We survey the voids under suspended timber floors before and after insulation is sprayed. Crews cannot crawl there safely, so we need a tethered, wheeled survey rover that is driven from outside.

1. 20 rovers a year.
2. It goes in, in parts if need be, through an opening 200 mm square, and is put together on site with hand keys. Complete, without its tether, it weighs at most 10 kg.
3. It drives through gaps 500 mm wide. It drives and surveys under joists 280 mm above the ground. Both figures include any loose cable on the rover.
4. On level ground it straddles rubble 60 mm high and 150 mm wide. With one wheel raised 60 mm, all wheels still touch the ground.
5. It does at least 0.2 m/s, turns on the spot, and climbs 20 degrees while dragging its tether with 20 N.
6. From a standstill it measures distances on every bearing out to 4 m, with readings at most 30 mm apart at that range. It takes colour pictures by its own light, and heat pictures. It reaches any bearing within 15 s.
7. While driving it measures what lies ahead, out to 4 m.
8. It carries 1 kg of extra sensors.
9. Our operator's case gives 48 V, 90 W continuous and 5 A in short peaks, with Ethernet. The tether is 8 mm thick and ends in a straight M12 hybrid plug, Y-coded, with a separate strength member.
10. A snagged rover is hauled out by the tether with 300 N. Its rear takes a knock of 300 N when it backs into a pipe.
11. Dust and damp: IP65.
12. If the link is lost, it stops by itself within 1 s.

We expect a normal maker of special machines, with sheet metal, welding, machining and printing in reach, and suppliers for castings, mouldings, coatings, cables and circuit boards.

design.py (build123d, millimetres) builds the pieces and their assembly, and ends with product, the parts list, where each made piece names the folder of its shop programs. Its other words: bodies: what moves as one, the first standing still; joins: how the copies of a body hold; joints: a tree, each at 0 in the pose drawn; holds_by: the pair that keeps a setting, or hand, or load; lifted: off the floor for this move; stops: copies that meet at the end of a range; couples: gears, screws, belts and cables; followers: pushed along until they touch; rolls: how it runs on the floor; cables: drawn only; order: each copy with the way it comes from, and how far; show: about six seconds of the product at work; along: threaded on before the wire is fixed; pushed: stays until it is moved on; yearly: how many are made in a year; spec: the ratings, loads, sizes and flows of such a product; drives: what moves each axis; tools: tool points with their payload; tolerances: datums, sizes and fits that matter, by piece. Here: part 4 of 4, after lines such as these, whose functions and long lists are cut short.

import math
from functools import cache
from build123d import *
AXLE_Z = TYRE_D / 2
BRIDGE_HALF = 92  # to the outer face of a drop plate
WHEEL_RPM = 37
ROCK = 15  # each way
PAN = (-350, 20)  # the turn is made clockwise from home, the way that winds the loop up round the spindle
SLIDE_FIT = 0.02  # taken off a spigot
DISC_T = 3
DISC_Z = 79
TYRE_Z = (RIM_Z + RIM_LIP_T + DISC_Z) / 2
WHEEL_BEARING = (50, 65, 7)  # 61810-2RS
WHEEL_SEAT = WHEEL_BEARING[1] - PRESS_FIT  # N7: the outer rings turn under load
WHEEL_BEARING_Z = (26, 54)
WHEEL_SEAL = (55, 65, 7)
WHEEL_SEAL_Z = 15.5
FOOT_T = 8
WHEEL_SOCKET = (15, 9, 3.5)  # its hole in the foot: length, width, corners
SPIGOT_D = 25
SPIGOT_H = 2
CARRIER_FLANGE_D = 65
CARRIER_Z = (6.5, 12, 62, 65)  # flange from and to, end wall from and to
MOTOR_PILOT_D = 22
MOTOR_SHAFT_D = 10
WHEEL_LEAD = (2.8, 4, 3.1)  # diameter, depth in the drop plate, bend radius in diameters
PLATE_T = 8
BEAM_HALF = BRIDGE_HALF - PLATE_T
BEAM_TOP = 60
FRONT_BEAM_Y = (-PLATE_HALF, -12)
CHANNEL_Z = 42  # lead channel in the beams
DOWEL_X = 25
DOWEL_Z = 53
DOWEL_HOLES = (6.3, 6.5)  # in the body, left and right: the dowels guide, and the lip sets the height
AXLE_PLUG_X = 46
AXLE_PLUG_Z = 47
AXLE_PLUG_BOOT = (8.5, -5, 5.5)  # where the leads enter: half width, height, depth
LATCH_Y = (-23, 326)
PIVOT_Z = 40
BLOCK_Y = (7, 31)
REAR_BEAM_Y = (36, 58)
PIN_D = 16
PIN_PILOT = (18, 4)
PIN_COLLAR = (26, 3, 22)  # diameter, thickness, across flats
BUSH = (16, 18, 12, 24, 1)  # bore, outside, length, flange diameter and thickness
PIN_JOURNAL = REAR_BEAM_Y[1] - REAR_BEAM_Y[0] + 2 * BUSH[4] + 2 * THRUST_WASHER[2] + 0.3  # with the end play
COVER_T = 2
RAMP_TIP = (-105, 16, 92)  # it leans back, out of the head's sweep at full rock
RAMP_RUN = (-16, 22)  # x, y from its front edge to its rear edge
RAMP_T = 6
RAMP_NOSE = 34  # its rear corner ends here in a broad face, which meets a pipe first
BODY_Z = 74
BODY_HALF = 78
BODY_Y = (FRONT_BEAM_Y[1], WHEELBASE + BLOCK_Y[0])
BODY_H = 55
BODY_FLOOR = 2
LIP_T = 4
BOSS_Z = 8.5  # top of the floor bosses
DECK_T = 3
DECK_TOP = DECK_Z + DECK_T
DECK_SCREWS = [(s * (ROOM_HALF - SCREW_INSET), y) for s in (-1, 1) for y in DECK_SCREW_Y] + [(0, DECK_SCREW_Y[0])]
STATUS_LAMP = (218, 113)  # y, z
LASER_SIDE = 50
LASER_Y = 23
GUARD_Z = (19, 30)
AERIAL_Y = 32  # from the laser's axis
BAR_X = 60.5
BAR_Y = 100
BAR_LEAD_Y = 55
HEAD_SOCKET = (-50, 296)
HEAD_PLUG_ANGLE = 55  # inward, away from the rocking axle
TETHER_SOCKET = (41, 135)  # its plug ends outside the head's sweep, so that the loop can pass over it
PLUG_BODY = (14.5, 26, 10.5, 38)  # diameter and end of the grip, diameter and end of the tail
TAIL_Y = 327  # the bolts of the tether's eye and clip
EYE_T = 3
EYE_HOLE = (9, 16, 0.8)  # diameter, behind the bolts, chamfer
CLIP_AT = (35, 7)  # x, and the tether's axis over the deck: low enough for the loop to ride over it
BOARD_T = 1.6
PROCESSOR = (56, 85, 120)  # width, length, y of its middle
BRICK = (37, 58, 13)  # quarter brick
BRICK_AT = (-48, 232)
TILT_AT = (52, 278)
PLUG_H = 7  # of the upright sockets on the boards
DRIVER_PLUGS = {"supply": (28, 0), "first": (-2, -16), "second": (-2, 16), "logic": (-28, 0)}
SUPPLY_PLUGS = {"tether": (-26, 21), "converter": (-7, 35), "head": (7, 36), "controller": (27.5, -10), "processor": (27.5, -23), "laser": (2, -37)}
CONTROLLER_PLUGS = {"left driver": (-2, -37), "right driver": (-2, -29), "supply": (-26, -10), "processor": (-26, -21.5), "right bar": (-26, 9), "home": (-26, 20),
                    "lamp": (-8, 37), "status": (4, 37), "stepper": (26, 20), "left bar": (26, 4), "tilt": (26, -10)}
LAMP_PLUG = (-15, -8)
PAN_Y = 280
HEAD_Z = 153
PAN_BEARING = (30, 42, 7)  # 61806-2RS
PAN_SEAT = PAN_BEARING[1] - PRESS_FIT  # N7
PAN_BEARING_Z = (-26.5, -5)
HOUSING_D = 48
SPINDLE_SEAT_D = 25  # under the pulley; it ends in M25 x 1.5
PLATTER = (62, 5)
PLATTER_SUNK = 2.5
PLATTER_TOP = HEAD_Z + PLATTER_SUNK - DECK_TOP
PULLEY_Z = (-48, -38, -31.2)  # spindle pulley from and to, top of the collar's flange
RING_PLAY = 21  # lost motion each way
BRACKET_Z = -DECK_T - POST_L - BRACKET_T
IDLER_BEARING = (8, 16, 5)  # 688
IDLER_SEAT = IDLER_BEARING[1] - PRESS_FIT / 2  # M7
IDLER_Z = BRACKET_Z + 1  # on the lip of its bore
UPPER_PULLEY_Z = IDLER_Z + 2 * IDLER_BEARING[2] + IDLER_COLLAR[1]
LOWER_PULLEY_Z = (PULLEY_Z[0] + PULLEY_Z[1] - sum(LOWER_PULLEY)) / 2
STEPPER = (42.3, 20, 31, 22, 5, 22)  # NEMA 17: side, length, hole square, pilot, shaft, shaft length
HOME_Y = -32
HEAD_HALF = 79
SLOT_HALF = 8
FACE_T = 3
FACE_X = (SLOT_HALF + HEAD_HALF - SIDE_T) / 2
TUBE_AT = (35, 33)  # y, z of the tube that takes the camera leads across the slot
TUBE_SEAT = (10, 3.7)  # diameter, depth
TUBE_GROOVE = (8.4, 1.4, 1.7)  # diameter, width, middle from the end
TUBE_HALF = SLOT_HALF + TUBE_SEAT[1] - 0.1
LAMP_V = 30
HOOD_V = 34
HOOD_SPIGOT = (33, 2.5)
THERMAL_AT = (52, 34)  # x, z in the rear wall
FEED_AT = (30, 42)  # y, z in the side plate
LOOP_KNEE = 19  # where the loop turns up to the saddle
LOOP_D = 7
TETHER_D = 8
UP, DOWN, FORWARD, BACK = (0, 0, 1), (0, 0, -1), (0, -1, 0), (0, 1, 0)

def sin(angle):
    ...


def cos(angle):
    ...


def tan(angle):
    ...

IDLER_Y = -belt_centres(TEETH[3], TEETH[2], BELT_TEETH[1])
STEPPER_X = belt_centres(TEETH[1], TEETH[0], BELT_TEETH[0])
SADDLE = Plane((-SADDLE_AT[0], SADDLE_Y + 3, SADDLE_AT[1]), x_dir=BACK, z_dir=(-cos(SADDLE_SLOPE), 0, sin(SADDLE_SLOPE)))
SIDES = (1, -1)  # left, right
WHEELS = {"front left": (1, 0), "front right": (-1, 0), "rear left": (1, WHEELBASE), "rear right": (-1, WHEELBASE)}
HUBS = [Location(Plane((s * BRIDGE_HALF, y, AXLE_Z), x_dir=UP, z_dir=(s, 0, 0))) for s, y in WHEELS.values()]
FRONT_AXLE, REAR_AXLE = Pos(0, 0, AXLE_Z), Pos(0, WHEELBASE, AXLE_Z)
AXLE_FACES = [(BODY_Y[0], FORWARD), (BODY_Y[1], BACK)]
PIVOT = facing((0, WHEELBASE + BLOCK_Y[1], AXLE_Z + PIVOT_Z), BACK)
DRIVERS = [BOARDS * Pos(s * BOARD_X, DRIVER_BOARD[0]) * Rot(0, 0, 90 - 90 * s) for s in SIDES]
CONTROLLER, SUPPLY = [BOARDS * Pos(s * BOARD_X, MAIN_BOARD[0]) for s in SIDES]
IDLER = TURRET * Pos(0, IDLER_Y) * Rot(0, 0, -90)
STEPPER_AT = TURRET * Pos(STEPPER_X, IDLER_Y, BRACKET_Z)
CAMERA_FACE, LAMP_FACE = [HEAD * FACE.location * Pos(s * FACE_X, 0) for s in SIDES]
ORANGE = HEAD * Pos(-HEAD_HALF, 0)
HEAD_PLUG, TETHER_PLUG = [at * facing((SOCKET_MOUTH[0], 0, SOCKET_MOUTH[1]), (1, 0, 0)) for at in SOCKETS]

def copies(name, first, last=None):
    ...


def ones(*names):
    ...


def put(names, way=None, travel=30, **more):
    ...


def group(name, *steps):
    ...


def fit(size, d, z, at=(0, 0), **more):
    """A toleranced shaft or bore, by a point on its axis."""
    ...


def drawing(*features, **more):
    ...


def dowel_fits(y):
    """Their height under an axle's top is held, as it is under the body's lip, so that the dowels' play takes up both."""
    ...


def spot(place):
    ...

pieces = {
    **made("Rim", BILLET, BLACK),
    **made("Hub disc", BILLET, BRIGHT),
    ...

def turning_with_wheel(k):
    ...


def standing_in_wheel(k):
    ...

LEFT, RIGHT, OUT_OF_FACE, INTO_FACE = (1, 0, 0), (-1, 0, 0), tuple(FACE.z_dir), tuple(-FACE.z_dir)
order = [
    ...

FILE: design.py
    group("camera", put("Lens hood-1"), put("Window O-ring-1", OUT_OF_FACE, 20), put("Camera window-1", OUT_OF_FACE, 20), put("Window ring-1", OUT_OF_FACE, 20), put("Camera plate-1", INTO_FACE, 15),
          put("@camera with lens", INTO_FACE, 40), put(copies("Camera screw", 1, 2), INTO_FACE, 20)),
    group("head laser", put(["Laser scanner-2", "Laser scanner window-2"]), put("Laser seal-2", LEFT, 35), put(copies("Laser spacer", 1, 2), RIGHT, 10), put("Right side plate-1", RIGHT, 10),
          put(copies("Head laser screw", 1, 2), RIGHT), put("Feed-through-1", RIGHT, 15)),
    group("lead tube", put("Lead tube-1"), put("Lead tube O-ring-1", LEFT, 10), put("Lead tube O-ring-2", RIGHT, 10)),
    group("head", put("Head base-1"), put("Camera housing-1", UP, 20), put("@lead tube", RIGHT, 15), put("Laser housing-1", RIGHT, 75), put(copies("Head base screw", 1, 6), DOWN, 20), put(copies("Face pin", 1, 2), OUT_OF_FACE, 10),
          put("Thermal camera-1", FORWARD, 85), put("@head laser", RIGHT, 95), put(copies("Side screw", 5, 7), RIGHT, 15), put("Left side plate-1", LEFT, 15), put(copies("Side screw", 1, 3), LEFT, 15),
          put("@camera", OUT_OF_FACE, 45), put("@lamp", OUT_OF_FACE, 20), put(copies("Face screw", 1, 4), OUT_OF_FACE, 15), put("Side screw-4", LEFT, 15), put("Side screw-8", RIGHT, 15),
          # The loop, moulded to its feed-through and its plug, is laid into the housing's slot from behind, and tied to the horn
          put("Cable housing-1", RIGHT), put(copies("Cable housing screw", 1, 2), RIGHT, 15),
          put("Cable tie-1", SADDLE.z_dir, 10)),
    put("Chassis body-1"), put("Axle socket-1", FORWARD, 20), put("Axle socket-2", BACK, 35), put("Axle socket nut-1", BACK, 15), put("Axle socket nut-2", FORWARD, 15), put("Status lamp-1", RIGHT, 15),
    put(["Laser scanner-1", "Laser scanner window-1"], UP, 60), put(copies("Front laser screw", 1, 2), DOWN, 20), put("Laser seal-1", UP, 35),
    put("Wheel supply converter-1", UP, 60), put(copies("Converter screw", 1, 4), DOWN, 15),
    put(copies("Wheel driver board", 1, 2) + ones("Controller board", "Supply board", "Tilt sensor"), UP, 60), put(copies("Board screw", 1, 18), UP, 60),
    put("Skid plate-1", DOWN), put(copies("Skid screw", 1, 4), DOWN, 15),
    # The deck's leads reach their sockets while it is held 100 over the body
    put("Deck gasket-1", UP), put("@deck", UP, 70), put(copies("Deck screw", 1, len(DECK_SCREWS)), UP, 20),
    put(ones("Tether eye", "Tether clip"), UP, 15), put(copies("Tail screw", 1, 3), DOWN, 25), put(copies("Tail nut", 1, 3), UP, 15),
    put("@front axle", FORWARD, 80), put(copies("Front thumb screw", 1, 2), UP, 20), put("@rear axle", BACK, 110), put(copies("Rear thumb screw", 1, 2), UP, 25),
    # All of the head's leads are in its loop, so it comes off by two screws and one plug
    put(ones("Head plug", "Head plug nut"), (cos(HEAD_PLUG_ANGLE), sin(HEAD_PLUG_ANGLE), 0), 12), put("@head", UP, 20), put(copies("Platter screw", 1, 2), UP, 60), put(ones("Tether plug", "Tether plug nut"), BACK, 12),
]

# Rails, all from the tether (48 V, 7 A fuse, series diode); the stop button on the operator's case cuts the tether's power.
#   48 V, 4.2 A peak   tether socket > supply board > wheel supply converter
#   24 V, 6 A peak     converter > left and right wheel driver board (two bridges of 3.6 A each) > axle sockets > the four wheel motors (2.7 A stalled; the bridges hold each to 1.5 A, or 4.5 N m)
#   12 V, 2 A          supply board > front laser; through a 0.5 A resettable fuse and the loop, the head's laser; controller > pan stepper driver (1 A rms, 1.4 A peak a phase),
#                      and through a 0.5 A resettable fuse each, the head lamps (0.2 A, in the loop) and the light bars (0.17 A)
#    5 V, 2 A          supply board > processor > its current-limited USB ports > head socket and loop > colour and thermal camera
#    5 V, 0.1 A        controller > wheel encoders (in the wheel leads, through the drivers), home switch, tilt sensor, status lamp
# The controller's watchdog shorts the motors' windings 0.3 s after the processor's serial link falls silent; there are no brakes and no fans.
# The rover stands still for a scan: the controller holds both wheel drivers braked whenever the head is more than 20 degrees from its home switch.


def lead(d, finish, *path, bend=3.3):
    """A cable in straight runs between corners, which are rounded to so many diameters. A name in the path is the body that holds what follows."""
    body, corners, through = "chassis", [], []
    for entry in path:
        if isinstance(entry, str):
            body = entry
        else:
            corners.append((body, Vector(entry)))
    ways = [(b[1] - a[1]).normalized() for a, b in zip(corners, corners[1:])]
    through.append((*corners[0], ways[0]))
    for (body, corner), before, after in zip(corners[1:], ways, ways[1:]):
        turn = before.get_angle(after)
        reach, middle = bend * d * tan(turn / 2), corner + (after - before) * bend * d * tan(turn / 4) / (2 * cos(turn / 2))
        through += [(body, corner - before * reach, before), *[(body, middle, before + after)] * (turn > 50), (body, corner + after * reach, after)]
    through.append((*corners[-1], ways[-1]))
    return {"d": d, "finish": finish, "through": [[body, [round(v, 2) for v in point], [round(v, 3) for v in way.normalized()]] for body, point, way in through]}


def plug(board, at, z=None):
    """The mouth of a board's socket, or the point over it at height z."""
    x, y, top = (board * Pos(*at, BOARD_T + PLUG_H)).position
    return x, y, z or top


def rise(board, at, z):
    return plug(board, at), plug(board, at, z)


def drop(board, at, z):
    return plug(board, at, z), plug(board, at)


def motor_lead(hub):
    """A loop in the carrier's foot, from its socket to the motor's plug."""
    z = CARRIER_Z[0] - 1.5
    return [(hub * Pos(x, y, z)).position for x, y in ((0, 3), (0, 11), (-15.5, 11), (-15.5, -11), (-4, -11))]


def wheel_lead(s, y):
    """From the wheel's plug up the groove of the drop plate, and along the beam to the axle plug."""
    (d, depth, bend), (boot, _, behind) = WHEEL_LEAD, AXLE_PLUG_BOOT
    x, z = s * (BRIDGE_HALF - depth), AXLE_Z + CHANNEL_Z
    start = (x, y, AXLE_Z + WHEEL_SOCKET[0] / 2 + 1)
    if y == 0:
        return lead(d, SHEATH, start, (x, 0, z - 4), (s * (BEAM_HALF + 0.5), FRONT_BEAM_Y[1] - 4.5, z), (AXLE_PLUG_X + s * boot, FRONT_BEAM_Y[1] - behind, z), bend=bend)
    lane, bore = y + REAR_BEAM_Y[1], AXLE_Z + PIVOT_Z + s * 1.5
    return lead(d, SHEATH, "rear axle", start, (x, y, z), (x, lane - 4.5, z), (s * 48, lane - 3, bore), (s * 22, lane + 19.5, bore), (0, lane + 19.5, bore), "chassis", (0, y + BLOCK_Y[0] + 2, bore + 0.8),
                (AXLE_PLUG_X - boot, y + BLOCK_Y[0] + behind, bore + 2.5), bend=bend)


def tail(at, beyond=0):
    """Where the cable leaves a deck plug, or a point so far on."""
    return (at * Pos(0, 0, PLUG_BODY[3] + beyond)).position


def hanging(socket, x, z):
    """A lead's way down from a deck socket."""
    return (socket[0] + x, socket[1], DECK_SOCKET_Z), (socket[0] + x, socket[1], z)


SHEATH, POWER, DATA = "black rubber", "red plastic", "grey plastic"
SOCKET_Z, PLUG_Z, DECK_SOCKET_Z = AXLE_Z + AXLE_PLUG_Z, BODY_Z + BODY_FLOOR + BRICK[2] + 6, DECK_TOP - 12
PROCESSOR_FRONT, PROCESSOR_REAR = PROCESSOR[2] - PROCESSOR[1] / 2, PROCESSOR[2] + PROCESSOR[1] / 2
FEED_Y, FEED_Z, LAMP_END = PAN_Y + FEED_AT[0], HEAD_Z + FEED_AT[1], (LAMP_FACE * Pos(LAMP_PLUG[0] - 2.5, LAMP_V + LAMP_PLUG[1], -FACE_T - BOARD_T - 1.5)).position
LEFT_DRIVER, RIGHT_DRIVER = DRIVERS
TETHER_Z, TUBE_Y, TUBE_Z = DECK_TOP + CLIP_AT[1], PAN_Y + TUBE_AT[0], HEAD_Z + TUBE_AT[1]
SPLICE = (0, 505, 115)  # where the strength member leaves the tether
cables = [
    # Outside: the tether's strength member runs straight to the eye, and the rest hangs slack in a bow from its clip, whichever way it is pulled
    # It lies flat on the deck under the head, and falls away behind, so that the loop rides over it
    lead(TETHER_D, SHEATH, tail(TETHER_PLUG), tail(TETHER_PLUG, 5), (TETHER_SOCKET[0], 222, DECK_TOP + TETHER_D / 2), (TETHER_SOCKET[0], 285, DECK_TOP + TETHER_D / 2), (CLIP_AT[0], 316, TETHER_Z), (CLIP_AT[0], 385, TETHER_Z),
         (72, 435, 125), (0, 478, SPLICE[2]), (0, 535, SPLICE[2]), (-10, 630, TETHER_D / 2), (-10, 700, TETHER_D / 2), bend=4),
    lead(2, "yellow plastic", (0, TAIL_Y + EYE_HOLE[1] + EYE_HOLE[0] / 2 - 1, DECK_TOP + EYE_T + 1), (*SPLICE[:2], SPLICE[2] + TETHER_D / 2)),
    # The loop holds all of the head's leads, in a stiff shielded PUR cable. At home it rests on the ramp. Its plug points clockwise, and the head turns
    # only that way from home: the loop follows the saddle as a clock spring does, winding up under the head, and is never bent back on itself
    lead(LOOP_D, SHEATH, "turret", (-HEAD_HALF - 12, FEED_Y, FEED_Z), (ORANGE * SADDLE.location * Pos(0, 0, -LOOP_KNEE)).position, (ORANGE * SADDLE.location * Pos(0, 0, 16)).position,
         (-178, 318, 205), (-204, 320, 197), (-232, 334, 177), "chassis", (-251, 362, 140), (-214, 388, 123), "rear axle", (-167, 392, 139), (-116, 394, 172), (-66, 386, 150), "chassis", (-14, 384, 146),
         tail(HEAD_PLUG, 13), tail(HEAD_PLUG)),
    # Wheels: motor and encoder in one lead to the wheel's socket, from its plug to the axle plug, and on from the axle socket to the driver of that side
    *[lead(2.4, SHEATH, "rear axle" if y else "chassis", *motor_lead(hub), bend=3.1) for hub, (_, y) in zip(HUBS, WHEELS.values())],
    *[wheel_lead(s, y) for s, y in WHEELS.values()],
    lead(2.8, SHEATH, (AXLE_PLUG_X + 2, BODY_Y[0] + 10, SOCKET_Z), (AXLE_PLUG_X + 2, 40, SOCKET_Z), *drop(LEFT_DRIVER, DRIVER_PLUGS["first"], SOCKET_Z)),
    lead(2.8, SHEATH, (AXLE_PLUG_X - 2, BODY_Y[0] + 10, SOCKET_Z), (AXLE_PLUG_X - 2, 25, SOCKET_Z), (26, 57, SOCKET_Z - 2), *drop(RIGHT_DRIVER, DRIVER_PLUGS["second"], SOCKET_Z - 2)),
    lead(2.8, SHEATH, (AXLE_PLUG_X + 2, BODY_Y[1] - 10, SOCKET_Z), (AXLE_PLUG_X + 2, 295, SOCKET_Z), (66, 270, SOCKET_Z), (66, 115, SOCKET_Z), *drop(LEFT_DRIVER, DRIVER_PLUGS["second"], SOCKET_Z)),
    lead(2.8, SHEATH, (AXLE_PLUG_X - 2, BODY_Y[1] - 10, SOCKET_Z), (AXLE_PLUG_X - 2, 285, SOCKET_Z), (56, 265, SOCKET_Z), (56, 130, SOCKET_Z), (20, 105, SOCKET_Z + 1), *drop(RIGHT_DRIVER, DRIVER_PLUGS["first"], SOCKET_Z + 1)),
    # Power
    lead(4, POWER, *rise(SUPPLY, SUPPLY_PLUGS["converter"], 109), (-44, BRICK_AT[1] + 25.5, 109), (-44, BRICK_AT[1] + 25.5, PLUG_Z)),
    lead(3.5, POWER, (-52.5, BRICK_AT[1] - 25.5, PLUG_Z), (-52.5, BRICK_AT[1] - 25.5, 107), (-53, 120, 105), *drop(RIGHT_DRIVER, DRIVER_PLUGS["supply"], 105)),
    lead(3.5, POWER, (-48, BRICK_AT[1] - 25.5, PLUG_Z), (-48, BRICK_AT[1] - 25.5, 107), (-47, 120, 107), (40, 118, 107), *drop(LEFT_DRIVER, DRIVER_PLUGS["supply"], 105)),
    lead(2.5, POWER, *rise(SUPPLY, SUPPLY_PLUGS["controller"], 101), *drop(CONTROLLER, CONTROLLER_PLUGS["supply"], 101), bend=3.1),
    lead(2, POWER, *rise(SUPPLY, SUPPLY_PLUGS["laser"], 102), (-18, 95, 102), (-18, LASER_Y + LASER_SIDE / 2, 102)),
    # Controller
    lead(3, DATA, *rise(CONTROLLER, CONTROLLER_PLUGS["left driver"], 102), *drop(LEFT_DRIVER, DRIVER_PLUGS["logic"], 102)),
    lead(3, DATA, *rise(CONTROLLER, CONTROLLER_PLUGS["right driver"], 102), (0, 108, 102), *drop(RIGHT_DRIVER, DRIVER_PLUGS["logic"], 102)),
    lead(2, DATA, (TILT_AT[0] + 4, TILT_AT[1], BODY_Z + BOSS_Z + 8), (TILT_AT[0] + 4, TILT_AT[1], 107), (66, 255, 107), (66, 153, 107), *drop(CONTROLLER, CONTROLLER_PLUGS["tilt"], 107)),
    lead(1.5, DATA, (8 - BODY_HALF, *STATUS_LAMP), (-63, *STATUS_LAMP), (-62, 200, 99), (-50, 178, 99), (20, 178, 99), *drop(CONTROLLER, CONTROLLER_PLUGS["status"], 99)),
    # Under the deck: Ethernet from the tether, USB to the head's laser and cameras, and the aerial
    lead(3, DATA, *hanging(TETHER_SOCKET, -2.5, 110.5), (TETHER_SOCKET[0] - 2.5, 184, 110.5), (-18, 184, 111), (-18, PROCESSOR_REAR, 114)),
    *[lead(2, DATA, *hanging(HEAD_SOCKET, 4.4 - 2.2 * k, 113), (-36 - 2.5 * k, 262, 118), (-36 - 2.5 * k, 203 - 2 * k, 118), (port, 192 - 4 * k, 118), (port, PROCESSOR_REAR, z))
      for k, (port, z) in enumerate(((18, 118), (2, 118), (-2, 112)))],
    lead(1.5, SHEATH, (0, LASER_Y + AERIAL_Y, DECK_TOP + GUARD_Z[1] - 6), (0, LASER_Y + AERIAL_Y, 118.5), (0, PROCESSOR_FRONT, 118.5)),
    # From the deck to the body: each lies over the others in a service loop, long enough to be plugged with the deck held 100 higher
    lead(4, POWER, *hanging(TETHER_SOCKET, 2.5, 106), (TETHER_SOCKET[0] + 2.5, 172, 106), (-31, 172, 109), (-38, 125, 118), (-68, 125, 118), *drop(SUPPLY, SUPPLY_PLUGS["tether"], 118)),
    lead(2.5, POWER, *rise(SUPPLY, SUPPLY_PLUGS["processor"], 116), (-50, 100, 120), (-50, 60, 120), (-12, 60, 118.5), (-12, PROCESSOR_FRONT, 118.5)),
    lead(2, POWER, *hanging(HEAD_SOCKET, -2.2, 112), (-59, 240, 122), (-58, 160, 124), (-35, 160, 124), *drop(SUPPLY, SUPPLY_PLUGS["head"], 124)),
    lead(2, POWER, *hanging(HEAD_SOCKET, -4.4, 112), (-66, 250, 122), (-66, 180, 126), (0, 172, 126), (15, 190, 116), *drop(CONTROLLER, CONTROLLER_PLUGS["lamp"], 110)),
    lead(2.5, DATA, (16, LASER_Y + LASER_SIDE / 2, 118.5), (16, 57, 118.5), (36, 57, 122), (36, 20, 122), (56, 20, 122), (56, 66, 122), (8, 66, 118.5), (8, PROCESSOR_FRONT, 118.5)),
    lead(2, DATA, *rise(CONTROLLER, CONTROLLER_PLUGS["processor"], 117), (60, 110, 119), (60, 70, 118.5), (16, 70, 118.5), (16, PROCESSOR_FRONT, 118.5)),
    lead(2.4, SHEATH, (STEPPER_X + STEPPER[0] / 2, PAN_Y + IDLER_Y, 86), (71, PAN_Y + IDLER_Y, 86), (71, PAN_Y + IDLER_Y, 120), (66, 145, 121), (43, 145, 121), *drop(CONTROLLER, CONTROLLER_PLUGS["stepper"], 120)),
    lead(1.5, DATA, (3, PAN_Y + HOME_Y - 5, 98), (3, PAN_Y + HOME_Y - 9, 98), (9, 230, 97.5), (9, 205, 97), (-15, 192, 102), (-15, 150, 102), (1, 150, 102), *drop(CONTROLLER, CONTROLLER_PLUGS["home"], 102)),
    *[lead(1.5, POWER, (s * BAR_X, BAR_Y + 44, DECK_TOP + 0.8), (s * BAR_X, BAR_Y + BAR_LEAD_Y, DECK_TOP + 8), (s * BAR_X, BAR_Y + BAR_LEAD_Y, 124), *way) for s, way in
      ((1, [(BAR_X, 100, 126), (45, 100, 126), (52, 130, 117), *drop(CONTROLLER, CONTROLLER_PLUGS["left bar"], 115)]), (-1, [(-BAR_X, 100, 126), (-42, 100, 126), (-33, 118, 125), (-30, 126, 111), (-18, 134, 111), (-5, 142, 105), *drop(CONTROLLER, CONTROLLER_PLUGS["right bar"], 105)]))],
    # Head: cameras, laser and lamps plug into the feed-through; the cameras' leads cross the slot in the lead tube
    *[lead(2.8, DATA, "turret", *start, (-30, TUBE_Y, TUBE_Z + z), (-62, FEED_Y + y, FEED_Z + z - 3), (6 - HEAD_HALF, FEED_Y + y, FEED_Z + z - 3), bend=3.1)
      for start, y, z in (([(FACE_X - 14.5, PAN_Y - 7, HEAD_Z + 36), (17.5, PAN_Y - 7, HEAD_Z + 36), (22, TUBE_Y, TUBE_Z - 1.5)], -1, -1.5), ([(THERMAL_AT[0] - 10.5, TUBE_Y, TUBE_Z + 1.5)], 3, 1.5))],
    lead(2.8, SHEATH, "turret", (6 - HEAD_HALF, FEED_Y + 2, FEED_Z + 2), (-64, FEED_Y + 2, FEED_Z + 2), (-42, FEED_Y + 7, FEED_Z + 2), (-42, PAN_Y + LASER_SIDE / 2, FEED_Z + 2)),
    lead(1.5, POWER, "turret", (6 - HEAD_HALF, FEED_Y - 3, FEED_Z + 1), (-67, FEED_Y - 3, FEED_Z + 1), (-67, LAMP_END.Y, LAMP_END.Z), LAMP_END),
]

PAN_AXIS = [0, PAN_Y, DECK_TOP]
product = {
    "name": "Underfloor survey rover",
    "yearly": 20,
    "pieces": pieces,
    "bodies": {
        "chassis": ["Chassis body-1"],
        "rear axle": (ones("Rear beam", "Rear left drop plate", "Rear right drop plate", "Rear cover", "Cable ramp") + copies("Pivot bush", 1, 2) + copies("Beam screw", 7, 12) + copies("Cover screw", 1, 2)
                      + copies("Ramp screw", 1, 2) + standing_in_wheel(3) + standing_in_wheel(4)),
        **{f"{name} wheel": turning_with_wheel(k) for k, name in enumerate(WHEELS, 1)},
        "turret": (ones("Spindle", "Neck plug", "V-ring", "Spindle collar", "Spindle pulley", "Preload nut", "Stop ring pin", "Home magnet", "Head base", "Camera housing", "Laser housing", "Lead tube", "Left side plate", "Right side plate", "Feed-through",
                        "Cable housing", "Cable tie", "Lamp block", "Lamp board", "Camera plate", "Lens hood", "Window O-ring", "Camera window", "Window ring", "Camera", "Camera lens", "Lens glass", "Thermal camera")
                   + ["Spindle collar screw-1", "Laser scanner-2", "Laser scanner window-2", "Laser seal-2"] + copies("Spindle pulley screw", 1, 3) + copies("Head base screw", 1, 6) + copies("Side screw", 1, 8) + copies("Face screw", 1, 4)
                   + [c for name in ("Turret bearing inner ring", "Platter screw", "Laser spacer", "Head laser screw", "Cable housing screw", "Lamp bezel", "Lamp optic", "Lamp board screw", "Face pin", "Camera screw", "Lead tube O-ring") for c in copies(name, 1, 2)]),
        "stop ring": ["Stop ring-1"],
        "idler": ones("Idler shaft", "Idler spacer", "Idler wheel", "Idler pinion") + copies("Idler wheel screw", 1, 2) + copies("Idler pinion screw", 1, 2) + copies("Idler bearing inner ring", 1, 2),
        "stepper rotor": ones("Pan stepper rotor", "Motor pulley") + copies("Motor pulley screw", 1, 2),
    },
    # Not drawn: sealant under the head's plates, lamps and hood, and under the light bars; silicone that beds the wheel leads in their grooves;
    # retaining compound on the bearings' outer rings and the small pins; thread lock on the pivot pin and the panel nuts; the panel sockets' own flange gaskets.
    "joins": [
        *[[f"Wheel bearing outer ring-{k}", f"Rim-{(k + 1) // 2}", "press"] for k in range(1, 9)],
        *[[f"{name}-{k}", f"Rim-{k}", how] for k in range(1, 5) for name, how in (("Lip seal", "press"), ("Tyre", "glue"))],
        *[[f"Axle dowel-{k}", "Front beam-1" if k < 3 else "Pivot block-1", "press"] for k in range(1, 5)],
        *[[f"{name}-{k}", host, "press"] for k in (1, 2) for name, host in (("Pivot bush", "Rear beam-1"), ("Stop pin", "Pivot block-1"), ("Stop pad", f"Stop pin-{k}"), ("Turret bearing outer ring", "Turret housing-1"),
                                                                            ("Idler bearing outer ring", "Motor bracket-1"), ("Idler bearing inner ring", "Idler shaft-1"))],
        ["Face pin-1", "Camera housing-1", "press"], ["Face pin-2", "Laser housing-1", "press"], ["Stop ring pin-1", "Spindle collar-1", "press"], ["V-ring-1", "Spindle-1", "press"],
        ["Turret bearing inner ring-2", "Spindle-1", "press"],
        ["Home magnet-1", "Spindle collar-1", "glue"], ["Thermal camera-1", "Camera housing-1", "glue"], ["Cable tie-1", "Cable housing-1", "tie"],
        *[[f"LED strip-{k}", "Deck plate-1", "glue"] for k in (1, 2)], *[[f"Deck lead potting-{k}", "Deck plate-1", "glue"] for k in (1, 2, 3)],
        *[[f"Wheel socket-{k}", f"Carrier foot-{k}", "glue"] for k in range(1, 5)],
    ],
    "joints": [
        {"name": "rock", "type": "hinge", "on": "chassis", "moves": "rear axle", "at": spot(PIVOT), "axis": BACK, "range": [-ROCK, ROCK], "holds_by": "load", "lifted": True},
        *[{"name": f"{name} wheel", "type": "hinge", "on": "rear axle" if y else "chassis", "moves": f"{name} wheel", "at": [s * (BRIDGE_HALF + TYRE_Z), y, AXLE_Z], "axis": LEFT} for name, (s, y) in WHEELS.items()],
        {"name": "pan", "type": "hinge", "on": "chassis", "moves": "turret", "at": PAN_AXIS, "axis": UP, "range": list(PAN)},
        {"name": "stop ring", "type": "hinge", "on": "turret", "moves": "stop ring", "at": PAN_AXIS, "axis": UP, "range": [-RING_PLAY, RING_PLAY]},
        {"name": "idler", "type": "hinge", "on": "chassis", "moves": "idler", "at": spot(IDLER), "axis": UP},
        {"name": "stepper rotor", "type": "hinge", "on": "chassis", "moves": "stepper rotor", "at": spot(STEPPER_AT), "axis": UP},
    ],

    "stops": [{"joint": "rock", "at": s * ROCK, "between": ["Stop pin-1", "Rear beam-1"]} for s in SIDES],
    "couples": [
        {"follows": "idler", "drive": "pan", "between": ["Idler pinion-1", "Spindle pulley-1"], "belt": "Spindle belt-1"},
        {"follows": "stepper rotor", "drive": "idler", "between": ["Motor pulley-1", "Idler wheel-1"], "belt": "Motor belt-1"},
    ],
    "followers": [{"joint": "stop ring", "between": ["Stop ring-1", "Motor bracket-1"], "pushed": True}],
    "rolls": {"along": FORWARD, "wheels": [[f"{name} wheel", f"Tyre-{k}"] for k, name in enumerate(WHEELS, 1)]},
    "drives": [
        *[{"joint": f"{name} wheel", "by": [f"Wheel gear motor-{k}", f"Wheel gear motor shaft-{k}"], "rated": 2.5, "peak": 4.5, "speed": WHEEL_RPM * 6} for k, name in enumerate(WHEELS, 1)],
        {"joint": "pan", "by": ["Pan stepper-1", "Pan stepper rotor-1"], "rated": 1, "peak": 1.5, "speed": 30},  # 0.14 N m at 1 A rms through 12:1, less the belts' losses; seal and loop ask 0.4
    ],
    "tools": [{"on": "Deck plate-1", "at": [0, PROCESSOR[2], DECK_TOP], "payload_kg": 1}],
    "cables": cables,
    "order": order,
    "show": [
        {"move": {"roll": 250}, "seconds": 1.2},
        {"move": {"rock": 8}, "seconds": 0.4},
        {"move": {"rock": 0}, "seconds": 0.4},
        {"light": True, "seconds": 0.3},
        {"move": {"pan": PAN[1]}, "seconds": 0.3},
        {"move": {"pan": PAN[0]}, "seconds": 2.2, "steady": True},
        {"move": {"pan": 0}, "seconds": 1.3},
        {"move": {"roll": 0}, "seconds": 0.9},
    ],
    "tolerances": {
        "Rim": drawing(*[fit("JS6", WHEEL_SEAT, z + WHEEL_BEARING[2] / 2, position=0.03, ra=0.8) for z in WHEEL_BEARING_Z]),
        "Carrier tube": drawing(fit("js6", WHEEL_BEARING[0] - 0.01, WHEEL_BEARING_Z[0] + 3, ra=0.8), fit("h9", WHEEL_SEAL[0], WHEEL_SEAL_Z + 3, ra=0.8), fit("h8", CARRIER_FLANGE_D - SLIDE_FIT, CARRIER_Z[0] + 3),
                                fit("H8", MOTOR_PILOT_D, CARRIER_Z[2] + 1)),
        "Carrier foot": drawing(fit("H8", CARRIER_FLANGE_D, FOOT_T - 1), fit("h8", SPIGOT_D - SLIDE_FIT, -SPIGOT_H / 2)),
        "Drive flange": drawing(fit("H8", MOTOR_SHAFT_D, -5)),
        **{f"{name.capitalize()} drop plate": drawing(fit("H8", SPIGOT_D, 0, (s * (PLATE_T - 2), 0))) for name, (s, _) in WHEELS.items()},
        "Front beam": drawing(*dowel_fits(FRONT_BEAM_Y[1] - 3), datums=[[0, LATCH_Y[0], BEAM_TOP], [DOWEL_X, FRONT_BEAM_Y[1], BEAM_TOP - 1]]),
        "Pivot block": drawing(*dowel_fits(BLOCK_Y[0] + 3), fit("H8", PIN_PILOT[0], PIVOT_Z, (0, BLOCK_Y[1] - 2)), datums=[[0, BLOCK_Y[0] + 5, BEAM_TOP], [0, BLOCK_Y[0], DOWEL_Z]]),
        "Chassis body": drawing(*[fit("H11", d, AXLE_Z + DOWEL_Z - BODY_Z, (s * DOWEL_X, y - 3 * way[1]), position=0.1) for y, way in AXLE_FACES for s, d in zip(SIDES, DOWEL_HOLES)],
                                {"at": [-DOWEL_X, TAIL_Y, BODY_H - LIP_T], "place": 0.05}, datums=[[0, LATCH_Y[0], BODY_H - LIP_T], [0, BODY_Y[0], BODY_H / 2]]),
        "Pivot pin": drawing(fit("h7", PIN_D - SLIDE_FIT, PIN_COLLAR[1] + PIN_JOURNAL / 2, ra=0.8), fit("h8", PIN_PILOT[0] - SLIDE_FIT, -PIN_PILOT[1] / 2)),
        "Rear beam": drawing(fit("H7", BUSH[1], PIVOT_Z, (0, sum(REAR_BEAM_Y) / 2))),
        "Deck plate": drawing(fit("H8", HOUSING_D, DECK_T / 2, (0, PAN_Y))),
        "Turret housing": drawing(*[fit("JS6", PAN_SEAT, z + PAN_BEARING[2] / 2, position=0.02, ra=0.8) for z in PAN_BEARING_Z], fit("h8", HOUSING_D - SLIDE_FIT, -DECK_T / 2)),
        "Spindle": drawing(fit("js6", PAN_BEARING[0] + 0.01, PAN_BEARING_Z[1] + 3, ra=0.8), fit("h6", PAN_BEARING[0] - 0.01, PAN_BEARING_Z[0] + 3, ra=0.8), fit("h8", SPINDLE_SEAT_D - SLIDE_FIT, PULLEY_Z[1] - 2),
                           fit("h8", PLATTER[0] - SLIDE_FIT, PLATTER_TOP - 2)),
        "Spindle collar": drawing(fit("H8", SPINDLE_SEAT_D, PULLEY_Z[2] + 2)),
        "Motor bracket": drawing(fit("JS7", IDLER_SEAT, IDLER_Z - BRACKET_Z + IDLER_BEARING[2], (0, IDLER_Y), ra=0.8)),
        "Idler shaft": drawing(fit("js6", IDLER_BEARING[0] + 0.005, IDLER_Z + IDLER_BEARING[2], ra=0.8), *[fit("h8", IDLER_BEARING[0] - SLIDE_FIT, z + 10) for z in (LOWER_PULLEY_Z, UPPER_PULLEY_Z)]),
        "Head base": drawing(fit("H8", PLATTER[0], PLATTER_SUNK / 2)),
        **{name: drawing(fit("H9", TUBE_SEAT[0], TUBE_AT[1], (s * (SLOT_HALF + 2), TUBE_AT[0]))) for name, s in zip(("Camera housing", "Laser housing"), SIDES)},
        "Lead tube": drawing(fit("h9", TUBE_SEAT[0] - 0.1, 0), *[fit("h9", TUBE_GROOVE[0], s * (TUBE_HALF - TUBE_GROOVE[2])) for s in SIDES]),
        "Camera plate": drawing(fit("H8", HOOD_SPIGOT[0], -FACE_T / 2, (0, HOOD_V))),
        "Lens hood": drawing(fit("h8", HOOD_SPIGOT[0] - 2 * SLIDE_FIT, -HOOD_SPIGOT[1] / 2)),
    },
    "spec": {
        "size": [2 * (BRIDGE_HALF + DISC_Z + DISC_T), None, 220],  # the width is over the hub discs
        "grams": 7000,
        "volts": 48, "watts": 90, "ip": 65,
        "loads": [{"on": "Tether eye-1", "newtons": 300, "way": BACK, "at": [0, TAIL_Y + EYE_HOLE[1] + EYE_HOLE[0] / 2, DECK_TOP + EYE_T / 2]},  # a snagged rover is hauled out
                  {"on": "Cable ramp-1", "newtons": 300, "way": FORWARD,  # a moment's knock, as it reverses into a pipe at full speed
                   "at": spot(REAR_AXLE * Pos(RAMP_TIP[0] + 0.75 * RAMP_RUN[0], REAR_BEAM_Y[1] + COVER_T + RAMP_NOSE, RAMP_TIP[2] - RAMP_T))}],
    },
}
